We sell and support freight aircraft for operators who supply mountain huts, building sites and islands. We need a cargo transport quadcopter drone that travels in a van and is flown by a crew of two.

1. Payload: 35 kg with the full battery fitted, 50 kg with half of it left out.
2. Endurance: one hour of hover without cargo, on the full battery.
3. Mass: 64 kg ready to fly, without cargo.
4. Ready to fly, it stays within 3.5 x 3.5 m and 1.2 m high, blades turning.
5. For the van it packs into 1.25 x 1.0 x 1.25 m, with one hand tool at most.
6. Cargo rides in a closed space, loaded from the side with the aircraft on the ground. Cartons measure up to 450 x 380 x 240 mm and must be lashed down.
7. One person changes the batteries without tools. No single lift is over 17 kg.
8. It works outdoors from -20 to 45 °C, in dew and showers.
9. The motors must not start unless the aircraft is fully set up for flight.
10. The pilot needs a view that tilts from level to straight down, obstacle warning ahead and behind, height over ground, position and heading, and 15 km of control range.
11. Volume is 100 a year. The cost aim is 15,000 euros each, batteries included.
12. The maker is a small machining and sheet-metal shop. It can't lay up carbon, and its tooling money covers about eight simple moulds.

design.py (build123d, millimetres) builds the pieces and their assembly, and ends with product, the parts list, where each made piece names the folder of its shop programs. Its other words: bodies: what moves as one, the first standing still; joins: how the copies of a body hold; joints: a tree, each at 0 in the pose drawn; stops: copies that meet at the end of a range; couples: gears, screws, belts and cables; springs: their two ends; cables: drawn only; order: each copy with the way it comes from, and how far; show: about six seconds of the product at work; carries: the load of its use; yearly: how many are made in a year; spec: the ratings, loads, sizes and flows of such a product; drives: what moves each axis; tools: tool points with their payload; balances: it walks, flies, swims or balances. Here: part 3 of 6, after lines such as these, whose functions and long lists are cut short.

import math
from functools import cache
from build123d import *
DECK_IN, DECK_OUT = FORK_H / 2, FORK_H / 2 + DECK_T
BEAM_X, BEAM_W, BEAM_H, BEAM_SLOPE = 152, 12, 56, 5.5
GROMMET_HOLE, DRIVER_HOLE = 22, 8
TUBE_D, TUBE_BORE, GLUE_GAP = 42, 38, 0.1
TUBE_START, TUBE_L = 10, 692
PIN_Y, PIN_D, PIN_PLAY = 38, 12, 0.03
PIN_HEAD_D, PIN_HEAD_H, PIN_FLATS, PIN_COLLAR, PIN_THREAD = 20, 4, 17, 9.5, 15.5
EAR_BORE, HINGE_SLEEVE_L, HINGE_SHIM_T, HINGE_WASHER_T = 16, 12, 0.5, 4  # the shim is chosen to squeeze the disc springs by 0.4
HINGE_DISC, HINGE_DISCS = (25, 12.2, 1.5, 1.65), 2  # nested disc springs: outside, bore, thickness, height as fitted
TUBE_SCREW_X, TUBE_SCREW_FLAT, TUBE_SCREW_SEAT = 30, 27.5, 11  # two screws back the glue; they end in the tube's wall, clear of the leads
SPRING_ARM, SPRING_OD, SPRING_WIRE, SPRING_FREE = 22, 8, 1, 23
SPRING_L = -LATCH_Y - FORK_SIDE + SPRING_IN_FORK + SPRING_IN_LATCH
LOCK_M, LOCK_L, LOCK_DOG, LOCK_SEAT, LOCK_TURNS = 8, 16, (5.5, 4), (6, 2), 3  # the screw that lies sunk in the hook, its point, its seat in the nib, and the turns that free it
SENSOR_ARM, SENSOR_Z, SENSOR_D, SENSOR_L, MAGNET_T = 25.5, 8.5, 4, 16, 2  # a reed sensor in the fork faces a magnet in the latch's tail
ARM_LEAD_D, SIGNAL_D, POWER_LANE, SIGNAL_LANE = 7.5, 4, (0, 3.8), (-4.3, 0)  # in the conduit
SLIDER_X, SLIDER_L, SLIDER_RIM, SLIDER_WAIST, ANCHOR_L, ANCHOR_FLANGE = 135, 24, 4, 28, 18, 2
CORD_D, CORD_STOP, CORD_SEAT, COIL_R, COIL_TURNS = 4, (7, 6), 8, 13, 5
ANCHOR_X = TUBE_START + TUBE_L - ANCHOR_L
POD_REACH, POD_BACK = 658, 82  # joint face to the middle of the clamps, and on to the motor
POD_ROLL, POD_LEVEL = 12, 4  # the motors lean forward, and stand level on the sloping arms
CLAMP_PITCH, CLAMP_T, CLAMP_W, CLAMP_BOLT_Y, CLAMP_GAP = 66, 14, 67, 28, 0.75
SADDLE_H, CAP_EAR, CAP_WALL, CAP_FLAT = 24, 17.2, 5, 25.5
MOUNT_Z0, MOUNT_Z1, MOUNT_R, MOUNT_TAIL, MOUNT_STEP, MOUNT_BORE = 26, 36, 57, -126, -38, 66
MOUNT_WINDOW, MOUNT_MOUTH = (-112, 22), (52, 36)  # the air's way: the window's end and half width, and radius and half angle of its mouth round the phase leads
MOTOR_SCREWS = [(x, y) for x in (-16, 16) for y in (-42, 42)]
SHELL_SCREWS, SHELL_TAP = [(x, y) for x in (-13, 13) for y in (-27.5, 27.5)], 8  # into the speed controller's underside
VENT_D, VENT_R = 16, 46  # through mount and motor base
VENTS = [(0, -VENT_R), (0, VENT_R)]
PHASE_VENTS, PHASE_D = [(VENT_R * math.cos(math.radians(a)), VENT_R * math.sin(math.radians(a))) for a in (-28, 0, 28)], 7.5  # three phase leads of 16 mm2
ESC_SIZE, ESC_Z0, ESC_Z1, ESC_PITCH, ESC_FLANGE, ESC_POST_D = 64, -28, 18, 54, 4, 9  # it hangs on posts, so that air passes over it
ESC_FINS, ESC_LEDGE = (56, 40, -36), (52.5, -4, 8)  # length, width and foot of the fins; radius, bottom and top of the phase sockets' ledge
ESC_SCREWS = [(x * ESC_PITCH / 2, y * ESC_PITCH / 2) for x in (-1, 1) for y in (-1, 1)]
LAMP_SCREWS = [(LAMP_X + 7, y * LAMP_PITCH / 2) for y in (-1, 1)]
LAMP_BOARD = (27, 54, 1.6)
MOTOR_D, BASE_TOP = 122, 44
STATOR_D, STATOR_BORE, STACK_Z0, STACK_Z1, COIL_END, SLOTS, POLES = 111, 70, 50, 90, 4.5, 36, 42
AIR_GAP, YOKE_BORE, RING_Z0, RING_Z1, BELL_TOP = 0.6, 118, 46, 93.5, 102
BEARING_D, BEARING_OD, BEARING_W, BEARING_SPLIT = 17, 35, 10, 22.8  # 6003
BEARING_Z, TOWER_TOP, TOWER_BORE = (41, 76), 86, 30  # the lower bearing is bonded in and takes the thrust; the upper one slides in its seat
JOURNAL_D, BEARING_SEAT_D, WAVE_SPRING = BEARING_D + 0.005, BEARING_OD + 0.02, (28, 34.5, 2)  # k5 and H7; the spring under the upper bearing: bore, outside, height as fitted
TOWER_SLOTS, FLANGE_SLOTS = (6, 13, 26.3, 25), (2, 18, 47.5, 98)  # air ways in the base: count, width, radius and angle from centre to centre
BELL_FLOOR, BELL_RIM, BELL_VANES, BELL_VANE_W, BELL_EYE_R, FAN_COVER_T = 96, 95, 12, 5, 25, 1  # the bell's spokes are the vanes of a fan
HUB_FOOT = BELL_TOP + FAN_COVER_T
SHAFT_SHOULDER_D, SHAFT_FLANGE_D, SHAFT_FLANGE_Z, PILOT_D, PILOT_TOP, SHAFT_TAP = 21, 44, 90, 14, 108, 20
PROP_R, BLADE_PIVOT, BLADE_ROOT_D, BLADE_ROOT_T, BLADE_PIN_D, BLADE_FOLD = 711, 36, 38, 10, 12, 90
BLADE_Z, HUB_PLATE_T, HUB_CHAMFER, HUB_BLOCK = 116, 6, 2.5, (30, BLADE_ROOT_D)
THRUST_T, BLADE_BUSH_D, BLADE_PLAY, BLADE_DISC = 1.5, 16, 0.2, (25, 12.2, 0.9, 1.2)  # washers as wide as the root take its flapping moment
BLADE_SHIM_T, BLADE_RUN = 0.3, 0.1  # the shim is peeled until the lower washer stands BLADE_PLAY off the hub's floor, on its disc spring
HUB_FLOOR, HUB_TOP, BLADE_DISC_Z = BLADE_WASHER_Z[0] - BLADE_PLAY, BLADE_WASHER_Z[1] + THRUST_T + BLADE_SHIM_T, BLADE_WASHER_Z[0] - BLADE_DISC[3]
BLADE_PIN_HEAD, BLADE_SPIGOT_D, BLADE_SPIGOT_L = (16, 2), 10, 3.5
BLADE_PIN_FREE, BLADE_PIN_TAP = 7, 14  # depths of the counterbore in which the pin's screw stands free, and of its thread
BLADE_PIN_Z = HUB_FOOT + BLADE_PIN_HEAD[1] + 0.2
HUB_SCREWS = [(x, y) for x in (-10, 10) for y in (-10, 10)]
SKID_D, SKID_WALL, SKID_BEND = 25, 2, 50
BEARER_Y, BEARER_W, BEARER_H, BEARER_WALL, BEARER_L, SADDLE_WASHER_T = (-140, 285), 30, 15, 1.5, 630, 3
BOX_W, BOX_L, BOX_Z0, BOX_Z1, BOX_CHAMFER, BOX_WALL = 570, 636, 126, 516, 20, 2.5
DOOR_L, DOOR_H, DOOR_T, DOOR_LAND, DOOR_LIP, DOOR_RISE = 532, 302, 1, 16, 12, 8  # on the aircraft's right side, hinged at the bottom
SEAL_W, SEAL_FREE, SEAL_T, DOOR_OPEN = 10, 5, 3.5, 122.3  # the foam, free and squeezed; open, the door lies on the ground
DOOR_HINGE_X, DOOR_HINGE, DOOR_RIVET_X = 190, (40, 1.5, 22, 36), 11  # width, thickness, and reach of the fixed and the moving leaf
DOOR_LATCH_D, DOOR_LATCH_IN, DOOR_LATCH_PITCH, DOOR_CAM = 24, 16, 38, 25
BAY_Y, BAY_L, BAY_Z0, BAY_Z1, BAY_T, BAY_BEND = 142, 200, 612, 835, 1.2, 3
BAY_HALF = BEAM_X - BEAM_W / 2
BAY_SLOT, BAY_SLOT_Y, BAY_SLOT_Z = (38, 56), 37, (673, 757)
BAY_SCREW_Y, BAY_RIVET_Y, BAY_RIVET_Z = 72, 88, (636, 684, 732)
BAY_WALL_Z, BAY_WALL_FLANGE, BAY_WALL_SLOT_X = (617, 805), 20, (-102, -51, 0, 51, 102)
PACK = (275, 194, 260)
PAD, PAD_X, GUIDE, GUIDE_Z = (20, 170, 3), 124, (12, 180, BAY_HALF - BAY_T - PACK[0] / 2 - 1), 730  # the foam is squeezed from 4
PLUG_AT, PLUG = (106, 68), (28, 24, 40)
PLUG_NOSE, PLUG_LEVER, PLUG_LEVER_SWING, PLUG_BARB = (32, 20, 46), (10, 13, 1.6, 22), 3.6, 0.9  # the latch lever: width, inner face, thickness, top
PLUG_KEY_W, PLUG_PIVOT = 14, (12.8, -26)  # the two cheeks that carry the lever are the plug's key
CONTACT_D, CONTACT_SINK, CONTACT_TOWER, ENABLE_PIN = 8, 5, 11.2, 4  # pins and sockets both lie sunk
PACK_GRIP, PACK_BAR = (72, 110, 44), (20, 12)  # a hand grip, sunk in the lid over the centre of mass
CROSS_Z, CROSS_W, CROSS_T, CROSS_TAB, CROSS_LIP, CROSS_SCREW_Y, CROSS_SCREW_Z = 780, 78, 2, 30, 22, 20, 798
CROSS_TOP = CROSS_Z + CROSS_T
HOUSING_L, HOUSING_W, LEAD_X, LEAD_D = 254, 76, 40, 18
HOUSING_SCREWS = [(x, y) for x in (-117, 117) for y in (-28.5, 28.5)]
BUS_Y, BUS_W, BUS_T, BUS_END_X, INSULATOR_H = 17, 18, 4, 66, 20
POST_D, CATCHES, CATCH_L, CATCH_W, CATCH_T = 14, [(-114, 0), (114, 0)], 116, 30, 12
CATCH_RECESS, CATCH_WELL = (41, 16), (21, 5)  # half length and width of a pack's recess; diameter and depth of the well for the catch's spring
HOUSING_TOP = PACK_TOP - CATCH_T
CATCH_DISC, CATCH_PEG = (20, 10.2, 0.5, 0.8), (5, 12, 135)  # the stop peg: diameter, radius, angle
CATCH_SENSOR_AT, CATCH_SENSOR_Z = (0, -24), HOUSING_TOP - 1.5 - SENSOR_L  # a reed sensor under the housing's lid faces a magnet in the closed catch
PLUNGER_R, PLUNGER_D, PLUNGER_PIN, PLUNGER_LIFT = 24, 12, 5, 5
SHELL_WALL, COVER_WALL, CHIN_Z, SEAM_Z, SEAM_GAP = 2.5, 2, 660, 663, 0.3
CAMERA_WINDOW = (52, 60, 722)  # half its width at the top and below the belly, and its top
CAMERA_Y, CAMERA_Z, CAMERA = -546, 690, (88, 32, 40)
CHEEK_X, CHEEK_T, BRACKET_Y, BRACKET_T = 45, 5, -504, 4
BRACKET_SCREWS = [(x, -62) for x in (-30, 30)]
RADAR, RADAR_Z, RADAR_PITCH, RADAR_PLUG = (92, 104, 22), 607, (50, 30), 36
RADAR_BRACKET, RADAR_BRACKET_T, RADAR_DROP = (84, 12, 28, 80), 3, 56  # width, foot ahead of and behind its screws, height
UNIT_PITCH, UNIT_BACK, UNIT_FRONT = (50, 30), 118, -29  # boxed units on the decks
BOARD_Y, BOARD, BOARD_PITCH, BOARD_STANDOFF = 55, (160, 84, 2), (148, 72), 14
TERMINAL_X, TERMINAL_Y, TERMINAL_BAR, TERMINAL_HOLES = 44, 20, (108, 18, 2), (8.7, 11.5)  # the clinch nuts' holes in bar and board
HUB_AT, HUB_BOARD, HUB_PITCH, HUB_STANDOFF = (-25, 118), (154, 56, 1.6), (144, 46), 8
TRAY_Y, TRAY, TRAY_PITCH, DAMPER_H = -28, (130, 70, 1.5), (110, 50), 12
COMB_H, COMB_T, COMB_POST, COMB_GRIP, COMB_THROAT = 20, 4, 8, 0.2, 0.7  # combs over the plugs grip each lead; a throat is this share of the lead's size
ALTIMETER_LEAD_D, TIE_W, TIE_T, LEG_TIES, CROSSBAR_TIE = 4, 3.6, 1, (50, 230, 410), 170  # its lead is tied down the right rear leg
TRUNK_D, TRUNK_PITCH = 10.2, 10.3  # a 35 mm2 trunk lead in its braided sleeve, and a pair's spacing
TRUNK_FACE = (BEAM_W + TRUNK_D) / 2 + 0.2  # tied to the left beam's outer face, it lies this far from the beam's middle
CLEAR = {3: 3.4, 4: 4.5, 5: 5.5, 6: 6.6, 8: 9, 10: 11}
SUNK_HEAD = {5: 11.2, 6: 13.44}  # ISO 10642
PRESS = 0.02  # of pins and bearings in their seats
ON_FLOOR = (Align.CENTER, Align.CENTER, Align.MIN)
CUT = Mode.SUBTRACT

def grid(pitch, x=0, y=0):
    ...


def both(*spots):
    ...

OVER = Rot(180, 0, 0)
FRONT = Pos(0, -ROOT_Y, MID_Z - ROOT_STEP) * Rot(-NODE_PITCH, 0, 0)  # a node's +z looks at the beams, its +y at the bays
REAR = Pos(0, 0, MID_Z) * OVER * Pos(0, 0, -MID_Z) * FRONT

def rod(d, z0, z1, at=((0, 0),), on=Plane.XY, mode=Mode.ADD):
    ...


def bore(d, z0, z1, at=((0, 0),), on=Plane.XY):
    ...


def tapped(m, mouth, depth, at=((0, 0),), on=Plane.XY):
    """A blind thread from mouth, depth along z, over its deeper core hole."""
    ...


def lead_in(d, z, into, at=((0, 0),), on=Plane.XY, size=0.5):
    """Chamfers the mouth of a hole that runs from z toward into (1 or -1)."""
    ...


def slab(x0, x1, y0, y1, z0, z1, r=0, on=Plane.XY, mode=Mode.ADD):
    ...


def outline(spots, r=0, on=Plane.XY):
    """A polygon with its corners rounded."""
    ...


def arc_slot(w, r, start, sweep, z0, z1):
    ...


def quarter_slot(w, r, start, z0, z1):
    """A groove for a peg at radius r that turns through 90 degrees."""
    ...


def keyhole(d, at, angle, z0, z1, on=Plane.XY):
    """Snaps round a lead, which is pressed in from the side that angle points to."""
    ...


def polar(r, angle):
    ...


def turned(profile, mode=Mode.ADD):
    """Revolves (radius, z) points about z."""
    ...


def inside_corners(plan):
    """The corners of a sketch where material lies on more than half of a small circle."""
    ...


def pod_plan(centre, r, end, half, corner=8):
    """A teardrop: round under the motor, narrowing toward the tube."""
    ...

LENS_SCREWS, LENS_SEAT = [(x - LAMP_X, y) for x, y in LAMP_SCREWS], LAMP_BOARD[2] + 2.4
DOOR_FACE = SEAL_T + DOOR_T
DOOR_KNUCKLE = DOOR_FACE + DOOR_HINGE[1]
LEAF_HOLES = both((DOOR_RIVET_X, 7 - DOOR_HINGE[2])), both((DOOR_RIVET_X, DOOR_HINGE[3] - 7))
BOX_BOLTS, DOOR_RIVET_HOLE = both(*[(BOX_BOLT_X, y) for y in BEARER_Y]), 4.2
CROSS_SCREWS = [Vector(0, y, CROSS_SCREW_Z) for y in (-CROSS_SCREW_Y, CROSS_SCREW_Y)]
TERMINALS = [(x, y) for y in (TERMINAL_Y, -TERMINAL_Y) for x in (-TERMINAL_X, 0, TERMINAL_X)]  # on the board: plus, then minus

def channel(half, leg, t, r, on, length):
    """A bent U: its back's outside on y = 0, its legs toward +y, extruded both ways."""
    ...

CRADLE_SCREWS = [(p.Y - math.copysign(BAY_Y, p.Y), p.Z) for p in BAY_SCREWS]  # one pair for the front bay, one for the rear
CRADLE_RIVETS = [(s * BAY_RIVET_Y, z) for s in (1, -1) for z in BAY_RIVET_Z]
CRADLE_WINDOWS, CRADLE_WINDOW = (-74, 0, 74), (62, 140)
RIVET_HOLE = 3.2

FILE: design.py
@cache
def make_bay_cradle():
    w, h = BAY_SLOT
    with BuildPart() as cradle:
        channel(BAY_HALF, BAY_Z1 - BAY_Z0, BAY_T, BAY_BEND, Plane.XZ.shift_origin((0, 0, BAY_Z0)), BAY_L)
        fillet(cradle.edges().filter_by(Axis.X).group_by(Axis.Z)[-1], 10)
        for y in (-BAY_SLOT_Y, BAY_SLOT_Y):
            for z in BAY_SLOT_Z:
                slab(y - w / 2, y + w / 2, z - h / 2, z + h / 2, -BAY_L, BAY_L, 5, Plane.YZ, CUT)
        for x in CRADLE_WINDOWS:
            slab(x - CRADLE_WINDOW[0] / 2, x + CRADLE_WINDOW[0] / 2, -CRADLE_WINDOW[1] / 2, CRADLE_WINDOW[1] / 2, BAY_Z0, BAY_Z0 + BAY_T, 10, mode=CUT)
        bore(CLEAR[5], -BAY_L, BAY_L, CRADLE_SCREWS, Plane.YZ)
        bore(RIVET_HOLE, -BAY_L, BAY_L, CRADLE_RIVETS, Plane.YZ)
    return cradle.part


@cache
def make_bay_wall():
    """Its outside lies on y = 0, its flanges point to +y."""
    (z0, z1), (w, h) = BAY_WALL_Z, BAY_SLOT
    with BuildPart() as wall:
        channel(BAY_HALF - BAY_T, BAY_WALL_FLANGE, BAY_T, BAY_T, Plane.XY.offset((z0 + z1) / 2), z1 - z0)
        for x in BAY_WALL_SLOT_X:
            for z in BAY_SLOT_Z:
                slab(x - w / 2, x + w / 2, z - h / 2, z + h / 2, -5, 5, 5, Plane.XZ, CUT)
        bore(RIVET_HOLE, -BAY_L, BAY_L, [(BAY_L / 2 - BAY_RIVET_Y, z) for z in BAY_RIVET_Z], Plane.YZ)
    return wall.part


INSULATORS = [(x, y) for x in (-LEAD_X, LEAD_X) for y in (-BUS_Y, BUS_Y)]
CATCH_FRAMES = [Pos(x, y, 0) * Rot(0, 0, 180 * (x < 0)) for x, y in CATCHES]
DROP_HOLES = [(BUS_END_X + 16, y) for y in (-BUS_Y, BUS_Y)]  # the rear trunk leaves downward


@cache
def make_cross_member():
    """Its floor's underside lies on z = 0; tabs up, lips down."""
    with BuildPart() as member:
        channel(BAY_HALF, CROSS_TAB, CROSS_T, CROSS_T, Plane.XZ, CROSS_W - 4 * CROSS_T - 4)
        channel(CROSS_W / 2, CROSS_LIP, CROSS_T, CROSS_T, Plane(Pos(0, 0, CROSS_T) * OVER * Location(Plane.YZ)), 2 * BAY_HALF - 20)
        bore(CLEAR[5], -BAY_L, BAY_L, [(p.Y, p.Z - CROSS_Z) for p in CROSS_SCREWS], Plane.YZ)
        bore(CLEAR[6], 0, CROSS_T, CATCHES + INSULATORS)
        bore(CLEAR[4], 0, CROSS_T, HOUSING_SCREWS)
        bore(GROMMET_HOLE, 0, CROSS_T, DROP_HOLES)
    return member.part


@cache
def make_bus_bar():
    with BuildPart() as bar:
        slab(-LEAD_X - BUS_W / 2 - 2, BUS_END_X + BUS_W / 2 + 2, -BUS_W / 2, BUS_W / 2, 0, BUS_T, 3)
        bore(CLEAR[6], 0, BUS_T, [(-LEAD_X, 0), (LEAD_X, 0), (BUS_END_X, 0)])
    return bar.part


@cache
def make_bus_housing():
    h, w = HOUSING_TOP - CROSS_TOP, COVER_WALL
    with BuildPart() as housing:
        slab(-HOUSING_L / 2, HOUSING_L / 2, -HOUSING_W / 2, HOUSING_W / 2, 0, h, 8)
        fillet(housing.edges().group_by(Axis.Z)[-1], 3)
        slab(w - HOUSING_L / 2, HOUSING_L / 2 - w, w - HOUSING_W / 2, HOUSING_W / 2 - w, 0, h - 4, 8 - w, mode=CUT)
        for y in (-BUS_Y, BUS_Y):  # for the trunk leads, too narrow for a finger
            slab(y - 5.5, y + 5.5, -10, 52, HOUSING_L / 2 - 4, HOUSING_L / 2 + 1, 5, Plane.YZ, CUT)
        slab(-BUS_Y - 4, 4 - BUS_Y, -10, 48, -HOUSING_L / 2 - 1, 4 - HOUSING_L / 2, 3.5, Plane.YZ, CUT)  # for the packs' data leads
        peg_d, peg_r, peg_angle = CATCH_PEG
        for catch in CATCH_FRAMES:  # a groove ends each catch's turn, and its plunger drops into a hole at either end
            seats = [polar(PLUNGER_R, angle) for angle in (90, 180)]
            rod(12, h - 7, h - 2, seats, Plane(catch))
            slab(-peg_r - 6, 0, -peg_r - 2, peg_r + 2, h - 6, h - 2, 3, Plane(catch))
            bore(PLUNGER_PIN + 0.4, h - 4.5, h, seats, Plane(catch))
            add(catch * quarter_slot(peg_d + 0.4, peg_r, peg_angle, h - 3.5, h), mode=CUT)
            rod(SENSOR_D + 4, h - 14, h - 2, [CATCH_SENSOR_AT], Plane(catch))
            bore(SENSOR_D + 0.2, h - 1.5 - SENSOR_L, h - 1.5, [CATCH_SENSOR_AT], Plane(catch))
        for x, y in HOUSING_SCREWS:
            slab(x - 5, x + 5, y - math.copysign(5, y), math.copysign(HOUSING_W / 2 - 1, y), 0, 14, 1)
        bore(5, 0, 10, HOUSING_SCREWS)
        bore(GROMMET_HOLE, h - 5, h, both((LEAD_X, 0)))
        bore(POST_D + 0.6, h - 8, h, CATCHES)
    return housing.part


POST_H = HOUSING_TOP - CROSS_TOP + 0.3

POST_TOP = POST_H + CATCH_T - CATCH_WELL[1] + THRUST_T + CATCH_DISC[3]
POST_PROFILE = [(0, POST_TOP), (4.5, POST_TOP), (5, POST_TOP - 0.5), (5, POST_H), (POST_D / 2, POST_H), (POST_D / 2, 0), (0, 0)]
POST_TAP = 14


@cache
def make_catch_post():
    with BuildPart() as post:
        turned(POST_PROFILE)
        tapped(6, 0, POST_TAP)
        tapped(6, POST_TOP, -POST_TAP)
    return post.part


@cache
def make_battery_catch():
    """A turn-button that lies flush in both packs' lids; its chamfer presses a pack that stands high down into the foam. It is turned by the knob of its plunger, which locks it shut or open."""
    peg_d, peg_r, peg_angle = CATCH_PEG
    with BuildPart() as catch:
        slab(-CATCH_W / 2, CATCH_W / 2, -CATCH_L / 2, CATCH_L / 2, 0, CATCH_T, 7)
        chamfer(catch.edges().group_by(Axis.Z)[0], 1.5)
        bore(CATCH_WELL[0], CATCH_T - CATCH_WELL[1], CATCH_T)
        rod(peg_d, -3.3, 0, [polar(peg_r, peg_angle)])
        bore(10.4, 0, CATCH_T)
        bore(PLUNGER_D + 2 * GLUE_GAP, 0, CATCH_T, [(0, PLUNGER_R)])
        bore(SENSOR_D + 0.1, 0, MAGNET_T, [CATCH_SENSOR_AT])
    return catch.part


# ---------------------------------------------------------------- Motor mount and motor
CLAMP_BOLTS = both((CLAMP_BOLT_Y, 0))


@cache
def make_clamp_saddle():
    """The tube runs along z; the mount lies on +y."""
    with BuildPart() as saddle:
        slab(-CLAMP_W / 2, CLAMP_W / 2, CLAMP_GAP, SADDLE_H, -CLAMP_T / 2, CLAMP_T / 2, 1.5)
        bore(TUBE_D, -CLAMP_T, CLAMP_T)
        bore(CLEAR[5], -SADDLE_H, 0, CLAMP_BOLTS, Plane.XZ)
    return saddle.part


@cache
def make_clamp_cap():
    with BuildPart() as cap:
        with BuildSketch(Plane.XY.offset(-CLAMP_T / 2)) as plan:
            Circle(TUBE_D / 2 + CAP_WALL)
            with Locations((0, -(CAP_EAR + CLAMP_GAP) / 2)):
                RectangleRounded(CLAMP_W, CAP_EAR - CLAMP_GAP, 1.5)
            with Locations((0, TUBE_D / 2 - CLAMP_GAP)):
                Rectangle(2 * CLAMP_W, TUBE_D, mode=CUT)
            fillet(inside_corners(plan), 3.5)
            Circle(TUBE_D / 2, mode=CUT)
            with Locations((0, -CAP_FLAT - 5)):
                Rectangle(CLAMP_W, 10, mode=CUT)
        extrude(amount=CLAMP_T)
        bore(CLEAR[5], 0, CAP_EAR, CLAMP_BOLTS, Plane.XZ)
        bore(4, CAP_EAR, CAP_FLAT, on=Plane.XZ)  # a screw reaches into the tube, and clocks the pod
    return cap.part


def mount_seat(end):
    """The face that the clamps lie on, parallel to the tube, in the pod's frame."""
    return Pos(-POD_BACK, 0, 0) * Rot(0, -end * POD_LEVEL, 0) * Pos(0, 0, SADDLE_H)


SEAT_HOLES = grid((CLAMP_PITCH, 2 * CLAMP_BOLT_Y))


@cache
def make_motor_mount(end):
    seat, (tail, half), (mouth_r, mouth_angle) = Plane(mount_seat(end)), MOUNT_WINDOW, MOUNT_MOUTH
    with BuildPart() as mount:
        plan = pod_plan(0, MOUNT_R, MOUNT_TAIL, CLAMP_W / 2 + 1, 5)
        extrude(Pos(0, 0, MOUNT_Z0 - 8) * plan, MOUNT_Z1 - MOUNT_Z0 + 8)
        slab(MOUNT_STEP, 70, -70, 70, 0, MOUNT_Z0, mode=CUT)
        slab(-70, MOUNT_STEP + POD_BACK + 4, -70, 70, -20, 0, 0, seat, CUT)
        with BuildSketch() as window:  # the bell's vanes draw air past the controller, and up through this and the vents
            Circle(mouth_r)
            Polygon((0, 0), polar(MOUNT_R + mouth_r, -mouth_angle), polar(MOUNT_R + mouth_r, mouth_angle), align=None, mode=Mode.INTERSECT)
            Circle(MOUNT_BORE / 2)
            Polygon((0, -half), (0, half), (tail, half), (tail, -half), align=None)
            fillet([v for v in window.vertices() if abs(v.Y) > 1], 6.5)
        extrude(amount=MOUNT_Z1, mode=CUT)
        bore(VENT_D, 0, MOUNT_Z1, VENTS)
        bore(CLEAR[5], 0, MOUNT_Z1, MOTOR_SCREWS)
        bore(4, 0, MOUNT_Z1, ESC_SCREWS)
        bore(3, 0, MOUNT_Z1, LAMP_SCREWS)
        bore(5, -1, 20, SEAT_HOLES, seat)
    return mount.part


STATOR_SEAT = STATOR_BORE / 2 - 0.03
BASE_OUTSIDE = [(STATOR_SEAT - 0.5, TOWER_TOP), (STATOR_SEAT, TOWER_TOP - 0.5), (STATOR_SEAT, STACK_Z0), (STATOR_SEAT + 1.5, STACK_Z0), (STATOR_SEAT + 1.5, BASE_TOP),
                (MOTOR_D / 2 - 0.5, BASE_TOP), (MOTOR_D / 2, BASE_TOP - 0.5), (MOTOR_D / 2, MOUNT_Z1)]
BEARING_SEAT, WAVE_Z = BEARING_SEAT_D / 2, BEARING_Z[1] - WAVE_SPRING[2]
BASE_INSIDE = [(BEARING_SEAT + 0.5, MOUNT_Z1), (BEARING_SEAT, MOUNT_Z1 + 0.5), (BEARING_SEAT, BEARING_Z[0] + BEARING_W), (TOWER_BORE / 2, BEARING_Z[0] + BEARING_W),
               (TOWER_BORE / 2, WAVE_Z), (BEARING_SEAT, WAVE_Z), (BEARING_SEAT, TOWER_TOP - 0.5), (BEARING_SEAT + 0.5, TOWER_TOP)]


@cache
def make_motor_base():
    with BuildPart() as base:
        turned(BASE_OUTSIDE + BASE_INSIDE)
        for count, w, r, sweep in (TOWER_SLOTS, FLANGE_SLOTS):
            add([arc_slot(w, r, 360 / count * k - sweep / 2, sweep, MOUNT_Z1, TOWER_TOP) for k in range(count)], mode=CUT)
        bore(VENT_D, MOUNT_Z1, BASE_TOP, VENTS)
        bore(5, MOUNT_Z1, BASE_TOP, MOTOR_SCREWS)
    return base.part


BELL_SPIGOT, BELL_SKIRT = YOKE_BORE / 2 - 0.03, STACK_Z1 + 0.3
BELL_BORE = BELL_SPIGOT - 2.5
BELL_PROFILE = [(PILOT_D / 2, BELL_TOP), (MOTOR_D / 2 - 0.5, BELL_TOP), (MOTOR_D / 2, BELL_TOP - 0.5), (MOTOR_D / 2, RING_Z1), (BELL_SPIGOT, RING_Z1), (BELL_SPIGOT, BELL_SKIRT + 0.3),
                (BELL_SPIGOT - 0.3, BELL_SKIRT), (BELL_BORE, BELL_SKIRT), (BELL_BORE, BELL_FLOOR), (PILOT_D / 2 + 0.5, BELL_FLOOR), (PILOT_D / 2, BELL_FLOOR + 0.5)]


@cache
def make_motor_bell():
    """Under its cover it is a radial fan: in loaded hover it draws about 8 L/s through pod, base and stator and throws it out at the rim, which holds the windings to a rise of about 80 K."""
    with BuildPart() as bell:
        turned(BELL_PROFILE)
        with BuildSketch(Plane.XY.offset(BELL_RIM)) as ways:
            Circle(MOTOR_D)
            Circle(BELL_EYE_R, mode=CUT)
            with PolarLocations(MOTOR_D / 2, BELL_VANES):
                Rectangle(MOTOR_D + 2, BELL_VANE_W, mode=CUT)
            fillet([v for v in ways.vertices() if Vector(v.X, v.Y).length < MOTOR_D / 2], 3.5)
        extrude(amount=BELL_TOP - BELL_RIM, mode=CUT)
        bore(CLEAR[5], BELL_FLOOR, BELL_TOP, HUB_SCREWS)
    return bell.part


@cache
def make_fan_cover():
    """Bonded on the vanes; it also keeps the rain out of the motor."""
    with BuildPart() as cover:
        rod(MOTOR_D, 0, FAN_COVER_T)
        bore(PILOT_D + 0.5, 0, FAN_COVER_T)
        bore(CLEAR[5], 0, FAN_COVER_T, HUB_SCREWS)
    return cover.part


SHAFT_END, PILOT_R, JOURNAL_R = BEARING_Z[0] + 0.5, (PILOT_D + 2 * PRESS) / 2, JOURNAL_D / 2
SHAFT_PROFILE = [(0, PILOT_TOP), (PILOT_R - 0.5, PILOT_TOP), (PILOT_R, PILOT_TOP - 0.5), (PILOT_R, BELL_FLOOR), (SHAFT_FLANGE_D / 2, BELL_FLOOR), (SHAFT_FLANGE_D / 2, SHAFT_FLANGE_Z), (SHAFT_SHOULDER_D / 2, SHAFT_FLANGE_Z),
                 (SHAFT_SHOULDER_D / 2, TOWER_TOP), (JOURNAL_R, TOWER_TOP), (JOURNAL_R, SHAFT_END + 0.5), (JOURNAL_R - 0.5, SHAFT_END), (0, SHAFT_END)]


@cache
def make_motor_shaft():
    with BuildPart() as shaft:
        turned(SHAFT_PROFILE)
        tapped(10, SHAFT_END, SHAFT_TAP)
        bore(5, SHAFT_FLANGE_Z, BELL_FLOOR, HUB_SCREWS)
    return shaft.part


SPACER_L, SPACER_BORE = BEARING_Z[1] - BEARING_Z[0] - BEARING_W, BEARING_D + 0.2


@cache
def make_bearing_spacer():
    with BuildPart() as spacer:
        rod(SHAFT_SHOULDER_D, 0, SPACER_L)
        bore(SPACER_BORE, 0, SPACER_L)
    return spacer.part


BLADE_PINS, BLADE_PIN_SEAT, HUB_BORE = both((BLADE_PIVOT, 0)), BLADE_PIN_D - 2 * PRESS, PILOT_D + 0.1


@cache
def make_propeller_hub():
    w, l = HUB_BLOCK
    with BuildPart() as hub:
        with BuildSketch(Plane.XY.offset(HUB_FOOT)):
            SlotCenterToCenter(2 * BLADE_PIVOT, l)
        extrude(amount=HUB_FLOOR - HUB_FOOT)
        slab(-w / 2, w / 2, -l / 2, l / 2, HUB_FLOOR, HUB_TOP, 6)
        bore(BLADE_DISC[0] + 0.5, BLADE_DISC_Z, HUB_FLOOR, BLADE_PINS)
        bore(HUB_BORE, HUB_FOOT, HUB_TOP)
        lead_in(HUB_BORE, HUB_FOOT, 1)
        bore(CLEAR[5], HUB_FOOT, HUB_TOP, HUB_SCREWS)
        bore(BLADE_PIN_SEAT, HUB_FOOT, HUB_FLOOR, BLADE_PINS)
        lead_in(BLADE_PIN_SEAT, BLADE_PIN_Z, 1, BLADE_PINS, size=0.3)
        bore(BLADE_PIN_HEAD[0] + 1, HUB_FOOT, BLADE_PIN_Z, BLADE_PINS)
    return hub.part


@cache
def make_hub_plate():
    """All its screws lie flush."""
    with BuildPart() as plate:
        with BuildSketch():
            SlotCenterToCenter(2 * BLADE_PIVOT, HUB_BLOCK[1])
        extrude(amount=HUB_PLATE_T)
        chamfer(plate.edges().group_by(Axis.Z)[-1], HUB_CHAMFER)
        for m, d, spots in ((5, CLEAR[5], HUB_SCREWS), (6, BLADE_SPIGOT_D, BLADE_PINS)):
            bore(d, 0, HUB_PLATE_T, spots)
            lead_in(d, HUB_PLATE_T, -1, spots, size=(SUNK_HEAD[m] - d) / 2)
    return plate.part


BLADE_PIN_SHOULDER, SPIGOT_R = HUB_TOP - BLADE_PIN_Z, (BLADE_SPIGOT_D - BLADE_RUN) / 2
BLADE_PIN_L, BLADE_PIN_MOUTH = BLADE_PIN_SHOULDER + BLADE_SPIGOT_L, 8.8
BLADE_PIN_PROFILE = [(0, BLADE_PIN_L), (SPIGOT_R - 0.2, BLADE_PIN_L), (SPIGOT_R, BLADE_PIN_L - 0.2), (SPIGOT_R, BLADE_PIN_SHOULDER), (BLADE_PIN_D / 2 - 0.2, BLADE_PIN_SHOULDER), (BLADE_PIN_D / 2, BLADE_PIN_SHOULDER - 0.2),
                     (BLADE_PIN_D / 2, 0), (BLADE_PIN_HEAD[0] / 2, 0), (BLADE_PIN_HEAD[0] / 2, -BLADE_PIN_HEAD[1]), (0, -BLADE_PIN_HEAD[1])]


@cache
def make_blade_pin():
    """Its screw clamps the plate on the pin's shoulder, level with the hub's top, so that only the disc spring presses the blade. The thread lies deep, so that the screw can follow the plate as the blade flaps."""
    with BuildPart() as pin:
        turned(BLADE_PIN_PROFILE)
        tapped(6, BLADE_PIN_L, -BLADE_PIN_TAP)
        bore(CLEAR[6], BLADE_PIN_L - BLADE_PIN_FREE, BLADE_PIN_L)
        lead_in(6, BLADE_PIN_L, -1, size=(BLADE_PIN_MOUTH - 6) / 2)  # clears the screw's head
    return pin.part


# ---------------------------------------------------------------- Sensor brackets, tray and boards
SERVO, SERVO_OFFSET, SERVO_PITCH = (23, 12, 24), 5.5, 28
SERVO_SCREWS = [(CAMERA_Y + SERVO_OFFSET + s * SERVO_PITCH / 2, CAMERA_Z) for s in (1, -1)]


@cache
def make_sensor_bracket():
    """Cowl round the camera, and the plate that the front radar hangs on."""
    outer, roof, back = CHEEK_X + CHEEK_T, CAMERA_WINDOW[2] + 2, BRACKET_Y + BRACKET_T
    with BuildPart() as bracket:
        slab(-outer, outer, BRACKET_Y, back, CHIN_Z - 2, roof)
        slab(-36, 36, RADAR_Z - 26, CHIN_Z + 10, -back, -BRACKET_Y, 8, Plane.XZ)
        slab(-outer, outer, CAMERA_Y - 17, back, roof - 2, roof)
        for side in (1, -1):
            slab(CAMERA_Y - 17, back, CHIN_Z + 2, roof, side * CHEEK_X, side * outer, 2, Plane.YZ)
        foot = Plane(FRONT * Pos(0, 0, -DECK_OUT))
        slab(-outer, outer, -86, -50, -5, 0, 0, foot)
        for x in (-14, 14):
            extrude(outline([(back - 1, RADAR_Z - 24), (back + 7, RADAR_Z - 14), (back + 7, RADAR_Z + 36), (back + 30, 698), (back - 1, 702)], on=Plane.YZ.offset(x)), 3, both=True)
        bore(CLEAR[4], -10, 1, BRACKET_SCREWS, foot)
        bore(CLEAR[4], -BRACKET_Y, -back, grid(RADAR_PITCH, 0, RADAR_Z), Plane.XZ)
        bore(8.5, -outer, outer, [(CAMERA_Y, CAMERA_Z)], Plane.YZ)
        bore(1.6, CHEEK_X, outer, SERVO_SCREWS, Plane.YZ)
        bore(14, -BRACKET_Y, -back, [(0, CAMERA_Z - 8), (0, RADAR_Z + RADAR_PLUG)], Plane.XZ)  # leads
    return bracket.part


RADAR_FOOT = REAR * Pos(0, BRACKET_SCREWS[0][1], DECK_OUT) * Rot(180, 0, 0)  # under the tail: z up, y aft


@cache
def make_radar_bracket():
    w, ahead, behind, drop = RADAR_BRACKET
    t = RADAR_BRACKET_T
    with BuildPart() as bracket:
        slab(-200, behind, -200, 0, -w / 2, w / 2, 2 * t, Plane.YZ)
        slab(-300, behind - t, -300, -t, -w / 2, w / 2, t, Plane.YZ, CUT)
        slab(-w / 2, w / 2, -ahead, behind, -drop - 4, 0, mode=Mode.INTERSECT)
        bore(CLEAR[4], -t, 0, [(x, 0) for x, _ in BRACKET_SCREWS])
        bore(CLEAR[4], -behind, t - behind, grid(RADAR_PITCH, 0, -RADAR_DROP), Plane.XZ)
        bore(14, -behind, t - behind, [(0, RADAR_PLUG - RADAR_DROP)], Plane.XZ)
    return bracket.part


@cache
def make_avionics_tray():
    w, l, t = TRAY
    with BuildPart() as tray:
        slab(-w / 2, w / 2, -l / 2, l / 2, 0, t, 10)
        bore(CLEAR[3], 0, t, grid(TRAY_PITCH) + grid(UNIT_PITCH))
        for side in (1, -1):
            slab(side * 44, side * 56, -15, 15, 0, t, 5.5, mode=CUT)
    return tray.part


BOARD_CORNER = 4
LEAD_SIZES = {"bus": 4.5, "flight controller": 4.5, "arm": SIGNAL_D, "unit": 4, "12 V": 4, "lock": 2, "": 3}
BOARD_PLUGS = {"right arm": (-73, -3), "right lock": (-65, -8), "unit B": (-55, 3), "bus in": (-44, 0), "power tap": (22, -35), "unit C": (44, 3), "unit A": (55, 3), "left lock": (65, -8), "left arm": (73, -3)}
HUB_PLUGS = {name: (x, -21) for name, x in {"front pack": -62, "rear pack": -50.5, "rear bus": -34, "front bus": -12.5, "12 V in": 3, "camera": 13.5, "scanner": 26, "flight controller": 44.5, "servo": 62}.items()}
BUS_D, CONTROLLER_Z, CONTROLLER_LEADS = LEAD_SIZES["bus"], 10, {"flight controller": 0, "power": -12}  # the flight controller's sockets over its tray


def bare_board(size, holes):
    w, l, t = size
    with BuildPart() as board:
        slab(-w / 2, w / 2, -l / 2, l / 2, 0, t, BOARD_CORNER)
        for d, spots in holes:
            bore(d, 0, t, spots)
    return board.part


@cache
def make_distribution_board():
    return bare_board(BOARD, [(4.3, grid(BOARD_PITCH)), (TERMINAL_HOLES[1], TERMINALS)])


@cache
def make_terminal_bar():
    """Soldered to the distribution board, it carries the motors' current; each lug is clamped to it metal on metal."""
    l, w, t = TERMINAL_BAR
    with BuildPart() as bar:
        slab(-l / 2, l / 2, -w / 2, w / 2, 0, t, 3)
        bore(TERMINAL_HOLES[0], 0, t, [(x, 0) for x, _ in TERMINALS[:3]])
    return bar.part


@cache
def make_hub_board():
    return bare_board(HUB_BOARD, [(3.2, grid(HUB_PITCH))])


def lead_size(plug):
    return next(d for kind, d in LEAD_SIZES.items() if kind in plug)


HUB_COMB_SCREWS, TRAY_COMB_SCREWS = grid(HUB_PITCH)[::2], grid(TRAY_PITCH)[:2]


@cache
def make_board_comb():
    """It stands on the distribution board's screws, and grips each signal lead over its plug."""
    (w, l), top, half = BOARD_PITCH, COMB_H + COMB_T, COMB_POST / 2
    with BuildPart() as comb:
        slab(-w / 2, w / 2, -3, 10, COMB_H, top)
        for side in (1, -1):
            slab(side * (w / 2 - half), side * (w / 2 + half), -l / 2, l / 2, COMB_H, top)
            slab(side * 61, side * (w / 2 + half), -13, 10, COMB_H, top)
        rod(COMB_POST, 0, top, grid(BOARD_PITCH))
        bore(CLEAR[4], 0, top, grid(BOARD_PITCH))
        for name, (x, y) in BOARD_PLUGS.items():
            if name != "power tap":
                outward = 180 * (x < 0)
                keyhole(lead_size(name), (x, y), outward if "arm" in name else outward + 200 * math.copysign(1, x) if "lock" in name else -90, COMB_H, top)
    return comb.part


@cache
def make_hub_comb():
    (x, y), top = HUB_COMB_SCREWS[1], COMB_H + COMB_T
    with BuildPart() as comb:
        slab(-x, x, y - 2, y + 9, COMB_H, top, 1)
        rod(COMB_POST - 1, 0, top, HUB_COMB_SCREWS)
        bore(CLEAR[3], 0, top, HUB_COMB_SCREWS)
        for name, spot in HUB_PLUGS.items():
            keyhole(lead_size(name), spot, -90, COMB_H, top)
    return comb.part


@cache
def make_tray_comb():
    """It grips the flight controller's two leads, so that they move with the tray."""
    x, y = TRAY_COMB_SCREWS[1]
    with BuildPart() as comb:
        slab(x - 4.5, x + 4.5, -y - 4.5, y + 4.5, 0, 2, 4)
        slab(x - COMB_T / 2, x + COMB_T / 2, 6 - y, y - 6, 2, CONTROLLER_Z + 4)
        bore(CLEAR[3], 0, 2, TRAY_COMB_SCREWS)
        for name, offset in CONTROLLER_LEADS.items():
            keyhole(lead_size(name), (offset, CONTROLLER_Z), 90, x - COMB_T, x + COMB_T, Plane.YZ)
    return comb.part


@cache
def make_lamp_board():
    return bare_board(LAMP_BOARD, [(3.2, LENS_SCREWS)])


# ---------------------------------------------------------------- Standard parts
KEY = {3: 2.5, 4: 3, 5: 4, 6: 5, 8: 6, 10: 8}


def hexagon(flats, z0, z1, mode=Mode.ADD):
    with BuildSketch(Plane.XY.offset(z0), mode=Mode.PRIVATE) as plan:
        RegularPolygon(flats / 2, 6, major_radius=False)
    extrude(plan.sketch, z1 - z0, mode=mode)


def shank(m, length):
    return [(m / 2, 0), (m / 2, 0.12 * m - length), (0.38 * m, -length), (0, -length)]


@cache
def cap_screw(m, length):
    r = {3: 5.5, 4: 7, 5: 8.5, 6: 10}[m] / 2
    with BuildPart() as screw:
        turned([(0, m), (r - m / 12, m), (r, 0.9 * m), (r, 0), *shank(m, length)])
        hexagon(KEY[m], 0.45 * m, m, CUT)
    return screw.part


@cache
def button_screw(m, length):
    r, h = {3: 5.7, 4: 7.6, 5: 9.5, 6: 10.5, 10: 17.5}[m] / 2, 0.55 * m
    with BuildPart() as screw:
        turned([(0, h), (0.44 * r, h), (0.9 * r, 0.4 * h), (r, 0.15 * h), (r, 0), *shank(m, length)])
        hexagon(0.62 * m, 0.35 * h, h, CUT)
    return screw.part


@cache
def sunk_screw(m, length):
    r = SUNK_HEAD[m] / 2
    with BuildPart() as screw:
        turned([(0, 0), (0.9 * r, 0), (0.9 * r, -0.1 * r), (m / 2, m / 2 - r), *shank(m, length)[1:]])
        hexagon(KEY[m] - 1, -0.4 * m, 0, CUT)
    return screw.part


@cache
def tapping_screw(d, length):
    with BuildPart() as screw:
        turned([(0, 0.83 * d), (0.62 * d, 0.83 * d), (0.95 * d, 0.48 * d), (0.95 * d, 0), (d / 2, 0), (d / 2, 0.8 * d - length), (0.1 * d, -length), (0, -length)])
    return screw.part


@cache
def locknut(m):
    flats, body, h = {4: (7, 3.2, 5), 5: (8, 4.7, 6.2), 6: (10, 5.2, 7), 8: (13, 6.8, 9.2)}[m]
    with BuildPart() as nut:
        hexagon(flats, 0, body)
        turned([(0, body), (0.47 * flats, body), (0.4 * flats, h), (0, h)])
        bore(m, 0, h)
    return nut.part


@cache
def ring(inside, *steps):
    """A washer, bush, standoff or bearing ring: its bore, and (diameter, z0, z1) for each step."""
    with BuildPart() as part:
        for d, z0, z1 in steps:
            rod(d, z0, z1)
        bore(inside, min(s[1] for s in steps), max(s[2] for s in steps))
    return part.part


@cache
def disc_spring(outside, inside, t, height):
    """As fitted; it stands on its rim."""
    r0, r1 = inside / 2, outside / 2
    with BuildPart() as disc:
        turned([(r0, height - t), (r1 - 0.5, 0), (r1, 0), (r1, t), (r0 + 0.5, height), (r0, height)])
    return disc.part


@cache
def hinge_sleeve():
    with BuildPart() as sleeve:
        add(ring(PIN_D, (EAR_BORE - 0.02, 0, HINGE_SLEEVE_L)))
        chamfer(sleeve.edges().filter_by(GeomType.CIRCLE), 0.3)
    return sleeve.part


@cache
def saddle_washer():
    with BuildPart() as washer:
        add(ring(5.3, (16, -4, SADDLE_WASHER_T)))
        bore(SKID_D, -10, 10, [(0, -SKID_D / 2)], Plane.XZ)
    return washer.part


@cache
def lock_screw():
    (d, dog), r = LOCK_DOG, LOCK_M / 2
    with BuildPart() as screw:
        turned([(0, 0), (r - 0.8, 0), (r, -0.8), (r, dog + 0.9 - LOCK_L), (r - 0.9, dog - LOCK_L), (d / 2, dog - LOCK_L), (d / 2, -LOCK_L), (0, -LOCK_L)])
        hexagon(4, -4.5, 0, CUT)
    return screw.part


@cache
def hinge_cap():
    """Its rim grips the washer, and reaches on over the disc springs."""
    r, top = HINGE_DISC[0] / 2, HINGE_WASHER_T + PIN_THREAD - 2.5
    with BuildPart() as cap:
        turned([(0, top + 1), (r - 1, top + 1), (r + 1, top - 2), (r + 1, -4), (r + 0.3, -4), (r + 0.3, 0), (r - 0.03, 0.5), (r - 0.03, HINGE_WASHER_T), (r - 1, HINGE_WASHER_T), (r - 1, top - 2), (r - 2, top), (0, top)])
    return cap.part


@cache
def eye_nut():
    with BuildPart() as nut:
        turned([(0, 0), (8.5, 0), (8.5, 3), (6, 9), (0, 9)])
        with Locations(Plane.XZ.shift_origin((0, 0, 17))):
            Torus(11, 3)
        bore(6, 0, 11)
    return nut.part


CORD_X = SLIDER_X + CORD_SEAT, ANCHOR_X + ANCHOR_L + ANCHOR_FLANGE - CORD_SEAT  # where its two stops bear


@cache
def lead_cord():
    (d, length), (near, far) = CORD_STOP, CORD_X
    with BuildPart() as cord:
        rod(CORD_D, 0, far - near)
        rod(d, -length, 0)
        rod(d, far - near, far - near + length)
    return cord.part


@cache
def slider_tie():
    with BuildPart() as tie:
        add(ring(SLIDER_WAIST, (SLIDER_WAIST + 2 * TIE_T, -TIE_W / 2, TIE_W / 2)))
        slab(SLIDER_WAIST / 2 + TIE_T / 2, SLIDER_WAIST / 2 + TIE_T + 3, -2.5, 2.5, -3, 3, 0.5)
    return tie.part


@cache
def cable_tie(d):
    """Round a tube along z, and a lead that lies on the tube's +x side."""
    with BuildPart() as tie:
        for grow, mode in ((TIE_T, Mode.ADD), (0, CUT)):
            big, small, apart = d / 2 + grow, ALTIMETER_LEAD_D / 2 + grow, (d + ALTIMETER_LEAD_D) / 2
            c = (big - small) / apart
            s = math.sqrt(1 - c * c)
            with BuildSketch(Plane.XY.offset(-TIE_W / 2)):
                with BuildLine():
                    far = ThreePointArc((big * c, big * s), (-big, 0), (big * c, -big * s))
                    near = ThreePointArc((apart + small * c, -small * s), (apart + small, 0), (apart + small * c, small * s))
                    Line(far @ 1, near @ 0)
                    Line(near @ 1, far @ 0)
                make_face()
            extrude(amount=TIE_W, mode=mode)
        slab(-d / 2 - TIE_T - 3.5, -d / 2 - TIE_T / 2, -2.5, 2.5, -3, 3, 0.5)
    return tie.part


@cache
def trunk_tie():
    """Through a round hole of a beam that runs along z, and round the beam's edge and the two leads on its +x face."""
    with BuildPart() as tie:
        with BuildSketch(Plane.XY.offset(-TIE_W / 2)) as loop:
            with Locations((-BEAM_W / 2, BEAM_H / 2)):
                Rectangle(TRUNK_FACE + (BEAM_W + TRUNK_D) / 2, 2 * TRUNK_PITCH, align=(Align.MIN, Align.MAX))
            fillet(loop.vertices().group_by(Axis.X)[-1], TRUNK_D / 2)
            inside = loop.face()
            offset(amount=TIE_T)
            add(inside, mode=CUT)
        extrude(amount=TIE_W)
        slab(-BEAM_W / 2 - TIE_T - 3.5, -BEAM_W / 2 - TIE_T / 2, BEAM_H / 2 - TRUNK_PITCH - 2.5, BEAM_H / 2 - TRUNK_PITCH + 2.5, -3, 3, 0.5)
    return tie.part


@cache
def door_seal():
    x, y = DOOR_L / 2 - DOOR_LAND + 2, DOOR_H / 2 - DOOR_LAND + 2
    with BuildPart() as seal:
        slab(-x - SEAL_W, x + SEAL_W, -y - SEAL_W, y + SEAL_W, SEAL_T - SEAL_FREE, SEAL_T, 14 + SEAL_W)
        slab(-x, x, -y, y, SEAL_T - SEAL_FREE, SEAL_T, 14, mode=CUT)
    return seal.part


@cache
def door_hinge(moving):
    """Its pin lies along x; the fixed leaf lies on the box, the moving one on the door's outside."""
    (w, t, *reach), r = DOOR_HINGE, DOOR_KNUCKLE / 2
    way, z = (1, DOOR_FACE) if moving else (-1, 0)
    with BuildPart() as leaf:
        slab(-w / 2, w / 2, way * (r + 0.5), way * reach[moving], z, z + t)
        for x0, x1 in [(-9.8, 9.8)] if moving else [(-w / 2, -10), (10, w / 2)]:
            slab(x0, x1, 0, way * (r + 0.5), z, z + t)
            rod(2 * r, x0, x1, [(0, r)], Plane.YZ)
        rod(3 + 0.1 * moving, -w / 2, w / 2, [(0, r)], Plane.YZ, CUT if moving else Mode.ADD)
        bore(DOOR_RIVET_HOLE, z, z + t, LEAF_HOLES[moving])
    return leaf.part


@cache
def door_latch_case():
    with BuildPart() as case:
        slab(-DOOR_LATCH_PITCH / 2 - 6, DOOR_LATCH_PITCH / 2 + 6, -13, 13, SEAL_T - DOOR_HINGE[1], SEAL_T, 6)
        rod(DOOR_LATCH_D, 0.2 - BOX_WALL, DOOR_FACE + 2)
        bore(8.1, -BOX_WALL, DOOR_FACE + 2)
        add(quarter_slot(3.1, 8, 0, DOOR_FACE - 0.5, DOOR_FACE + 2), mode=CUT)
        bore(DOOR_RIVET_HOLE, 0, SEAL_T, both((DOOR_LATCH_PITCH / 2, 0)))
    return case.part


@cache
def door_latch_wing():
    """Wing, spindle and the cam, which lies behind the box's wall."""
    z = DOOR_FACE + 2.1
    with BuildPart() as wing:
        rod(DOOR_LATCH_D - 1, z, z + 2)
        slab(-11, 11, z, z + 14, -2.5, 2.5, 2, Plane.YZ)
        rod(3, z - 2.2, z, [(8, 0)])
        rod(8, -BOX_WALL, z)
        slab(-9, 9, -7, DOOR_CAM, -BOX_WALL - 3, -BOX_WALL, 5)
        for side in (1, -1):  # ramps draw the door onto its seal
            extrude(outline([(side * 3, -BOX_WALL), (side * 9, -BOX_WALL - 2), (side * 9, -BOX_WALL)], on=Plane.XZ.offset(-6)), DOOR_CAM, dir=(0, 1, 0), mode=CUT)
    return wing.part


@cache
def plunger_case():
    with BuildPart() as case:
        add(ring(PLUNGER_PIN + 0.1, (PLUNGER_D, 0, CATCH_T), (PLUNGER_D + 3, CATCH_T, CATCH_T + 2)))
        bore(8.2, 2, 4 + PLUNGER_LIFT)
    return case.part


@cache
def plunger_pin():
    """Its spring, inside the case, isn't drawn."""
    r, z = PLUNGER_PIN / 2, CATCH_T + 2
    with BuildPart() as pin:
        turned([(0, -3.8), (r - 0.5, -3.8), (r, -3.3), (r, 2), (4, 2), (4, 4), (r, 4), (r, z), (6.5, z), (6.5, z + 6), (9, z + 9), (9, z + 12), (7.5, z + 13), (0, z + 13)])
    return pin.part


@cache
def blanking_plug():
    with BuildPart() as plug:
        turned([(0, 1.5), (13, 1.5), (14, 0), (GROMMET_HOLE / 2, 0), (GROMMET_HOLE / 2, -3.5), (9, -3.5), (9, 0), (0, 0)])  # its inner lip is left off
    return plug.part


@cache
def bay_pad():
    with BuildPart() as pad:
        Box(*PAD, align=ON_FLOOR)
    return pad.part


@cache
def bearing_ring(inside, outside):
    with BuildPart() as part:
        add(ring(inside, (outside, 0, BEARING_W)))
        chamfer(part.edges().filter_by(GeomType.CIRCLE), 0.3)
    return part.part


@cache
def rivet(d, grip):
    head = [(0.87 * d, 0), (0.7 * d, 0.35 * d), (0.35 * d, 0.55 * d), (0, 0.6 * d)]
    with BuildPart() as part:
        turned([*head[::-1], (d / 2, 0), (d / 2, -grip), *[(r, -grip - z) for r, z in head]])
    return part.part


@cache
def dowel(d, length):
    with BuildPart() as pin:
        rod(d, 0, length)
        chamfer(pin.edges().filter_by(GeomType.CIRCLE), d / 10)
    return pin.part

@cache
def make_latch_spring():
    return ring(SPRING_OD - 2 * SPRING_WIRE, (SPRING_OD, 0, SPRING_L))


# ---------------------------------------------------------------- Bought units
RING_LUG, TRUNK_LUG = (13, 2, 9.5, 26), (17, 3, 13.5, 32)  # for 16 and 35 mm2: the palm's width and thickness, the sleeved barrel, and its reach
LUG_PALM, ANGLE_LUG_X, ANGLE_LUG_H, LUG_WASHER_T = TRUNK_LUG[1], 16, 22, 1.6
RADAR_TAP = 8
CONTACTS, ENABLE_PINS, CONTACT_FOOT = both((8, 0)), both((2, -8), (6, -8)), 12
PLUG_OUT = PLUG_NOSE[2] + ENABLE_PIN + 1


@cache
def arm_tube():
    with BuildPart() as tube:
        rod(TUBE_D, TUBE_START, TUBE_START + TUBE_L, on=Plane.YZ)
        bore(TUBE_BORE, TUBE_START, TUBE_START + TUBE_L, on=Plane.YZ)
        bore(5.2, -TUBE_D, TUBE_D, [(TUBE_SCREW_X, 0)])
        for roll in (POD_ROLL, -POD_ROLL):  # for a left or a right pod's locating screws
            bore(4.2, -TUBE_D, 0, both((CLAMP_PITCH / 2, 0)), Plane(Pos(POD_REACH, 0, 0) * Rot(roll, 0, 0)))
    return tube.part


@cache
def stator():
    """The laminated stack with its tooth tips, and a coil on each tooth."""
    r, mid = STATOR_D / 2, (STACK_Z0 + STACK_Z1) / 2
    with BuildPart() as part:
        with BuildSketch(Plane.XY.offset(STACK_Z0)):
            Circle(r)
            Circle(STATOR_BORE / 2, mode=CUT)
            with PolarLocations(r, SLOTS, 180 / SLOTS):
                Rectangle(5, 1.8, mode=CUT)
        extrude(amount=STACK_Z1 - STACK_Z0)
        lead_in(STATOR_BORE, STACK_Z0, 1)
        with Locations((0, 0, mid)):
            with PolarLocations(r - 9, SLOTS):
                Box(11, 6.6, STACK_Z1 - STACK_Z0 + 2 * COIL_END)
    return part.part


@cache
def magnet_ring():
    inner, outer = STATOR_D / 2 + AIR_GAP, YOKE_BORE / 2
    with BuildPart() as part:
        rod(MOTOR_D, RING_Z0, RING_Z1)
        bore(YOKE_BORE, RING_Z0, RING_Z1)
        lead_in(YOKE_BORE, RING_Z1, -1, size=0.3)
        with Locations((0, 0, STACK_Z0)):
            with PolarLocations((inner + outer + 0.4) / 2, POLES):
                Box(outer - inner + 0.4, 7, STACK_Z1 - STACK_Z0, align=ON_FLOOR)
    return part.part


@cache
def speed_controller():
    """Its power and signal leads are potted in, and run down the tube; the motor's leads plug into its ledge."""
    half, (l, w, foot), (r, z0, z1) = ESC_SIZE / 2, ESC_FINS, ESC_LEDGE
    with BuildPart() as esc:
        rod(2 * r, z0, z1)
        slab(0, r, -28, 28, z0, z1, mode=Mode.INTERSECT)
        slab(-half, half, -half, half, ESC_Z0, ESC_Z1, 5)
        rod(ESC_POST_D, ESC_Z1, MOUNT_Z0, ESC_SCREWS)
        for x, y in ESC_SCREWS:
            slab(x - math.copysign(5, x), x + math.copysign(9, x), y - math.copysign(5, y), y + math.copysign(9, y), ESC_Z0, ESC_Z1 - ESC_FLANGE, 4, mode=CUT)
        for k in range(8):
            slab(-l / 2, l / 2, (y := k * (w - 2) / 7 - w / 2), y + 2, foot, ESC_Z0)
        bore(CLEAR[4], ESC_Z0, MOUNT_Z0, ESC_SCREWS)
        bore(PHASE_D + 0.5, z0 + 2, z1, PHASE_VENTS)
        bore(3, ESC_Z0, ESC_Z0 + SHELL_TAP, SHELL_SCREWS)
    return esc.part


@cache
def battery():
    w, l, h = PACK
    with BuildPart() as pack:
        slab(-w / 2, w / 2, -l / 2, l / 2, 0, h, 12)
        chamfer(pack.edges().group_by(Axis.Z)[0] + pack.edges().group_by(Axis.Z)[-1], 3)
        with BuildSketch(Plane.XY.offset(h - 18)):  # the lid's seam
            Rectangle(w + 2, l + 2)
            RectangleRounded(w - 3, l - 3, 11, mode=CUT)
        extrude(amount=2, mode=CUT)
        for side in (1, -1):  # panels between upright ribs, and the lid's clips
            for y in (-56, 0, 56):
                slab(side * (w / 2 - 3), side * w, y - 21, y + 21, h - 62, h - 21, mode=CUT)
            for x in (-96, -32, 32, 96):
                slab(x - 24, x + 24, side * (l / 2 - 3), side * l, h - 62, h - 21, mode=CUT)
            for y in (-28, 28):
                slab(side * (w / 2 - 1.5), side * w, y - 1.5, y + 1.5, h - 17, h, mode=CUT)
        (gw, gl, depth), (bar_w, bar_t) = PACK_GRIP, PACK_BAR
        slab(-gw / 2, gw / 2, -gl / 2, gl / 2, h - depth, h, 12, mode=CUT)
        slab(-bar_w / 2, bar_w / 2, h - bar_t, h, -gl / 2, gl / 2, 5, Plane.XZ)
        bore(6, 0, l, [(0, h - depth + 2)], Plane.XZ)  # drains the grip
        well, (nw, nl, nose), (_, lever_y, lever_t, _) = Plane((*PLUG_AT, h)), PLUG_NOSE, PLUG_LEVER
        slab(-nw / 2 - 0.2, nw / 2 + 0.2, -nl / 2 - 0.2, nl / 2 + 0.2, -nose, 0, 3, well, CUT)
        slab(-PLUG_KEY_W / 2 - 0.3, PLUG_KEY_W / 2 + 0.3, 0, lever_y + lever_t + 0.2, -nose, 0, on=well, mode=CUT)  # the keyway, and the groove for the plug's latch
        slab(-PLUG_KEY_W / 2 - 0.3, PLUG_KEY_W / 2 + 0.3, 0, lever_y + lever_t + 1.5, -10, -2.8, on=well, mode=CUT)
        rod(CONTACT_TOWER, -nose, 0, CONTACTS, well)
        bore(CONTACT_D + 0.4, -CONTACT_SINK, 0, CONTACTS, well)
        bore(CONTACT_D + 1.6, -nose, -CONTACT_SINK, CONTACTS, well)
        bore(1.7, -nose - ENABLE_PIN - 1, -nose, ENABLE_PINS, well)
        for x, _ in CATCHES:  # a catch lies flush in each of these
            slab(x - CATCH_RECESS[0], x + CATCH_RECESS[0], -l, CATCH_RECESS[1] - l / 2, h - CATCH_T, h, 5, mode=CUT)
    return pack.part


@cache
def battery_plug():
    """Turned the wrong way, its key meets the lid while pins and sockets are still 15 mm apart. The short enable and data pins mate last."""
    (w, l, h), (nw, nl, nose), (lever_w, y, t, top) = PLUG, PLUG_NOSE, PLUG_LEVER
    with BuildPart() as plug:
        slab(-nw / 2, nw / 2, -nl / 2, nl / 2, -nose, 0, 3)
        slab(-w / 2 - 6, w / 2 + 6, -l / 2 - 4, l / 2 + 4, 0, 5, 5)
        slab(-w / 2, w / 2, -l / 2, l / 2, 5, h - 10, 5)
        for z in (13, 19, 25):  # grip ribs
            slab(-w / 2 - 1.5, w / 2 + 1.5, -7, 7, z, z + 3, 1)
        turned([(0, h - 10), (LEAD_D / 2 + 2.8, h - 10), (LEAD_D / 2 + 1.2, h), (0, h)])
        slab(-lever_w / 2 - 1, lever_w / 2 + 1, nl / 2, l, 0, top + 2, mode=CUT)
        slab(-PLUG_KEY_W / 2, PLUG_KEY_W / 2, nl / 2, y + t, -nose, PLUG_PIVOT[1] + 3)
        slab(-lever_w / 2 - 0.1, lever_w / 2 + 0.1, nl / 2, l, -nose, 0, mode=CUT)
        bore(1.6, -PLUG_KEY_W / 2, PLUG_KEY_W / 2, [PLUG_PIVOT], Plane.YZ)
        rod(1.5, -nose - ENABLE_PIN, -nose, ENABLE_PINS)
        bore(CONTACT_TOWER + 0.4, -nose, 0, CONTACTS)
        bore(CONTACT_D, 0, CONTACT_FOOT, CONTACTS)
    return plug.part
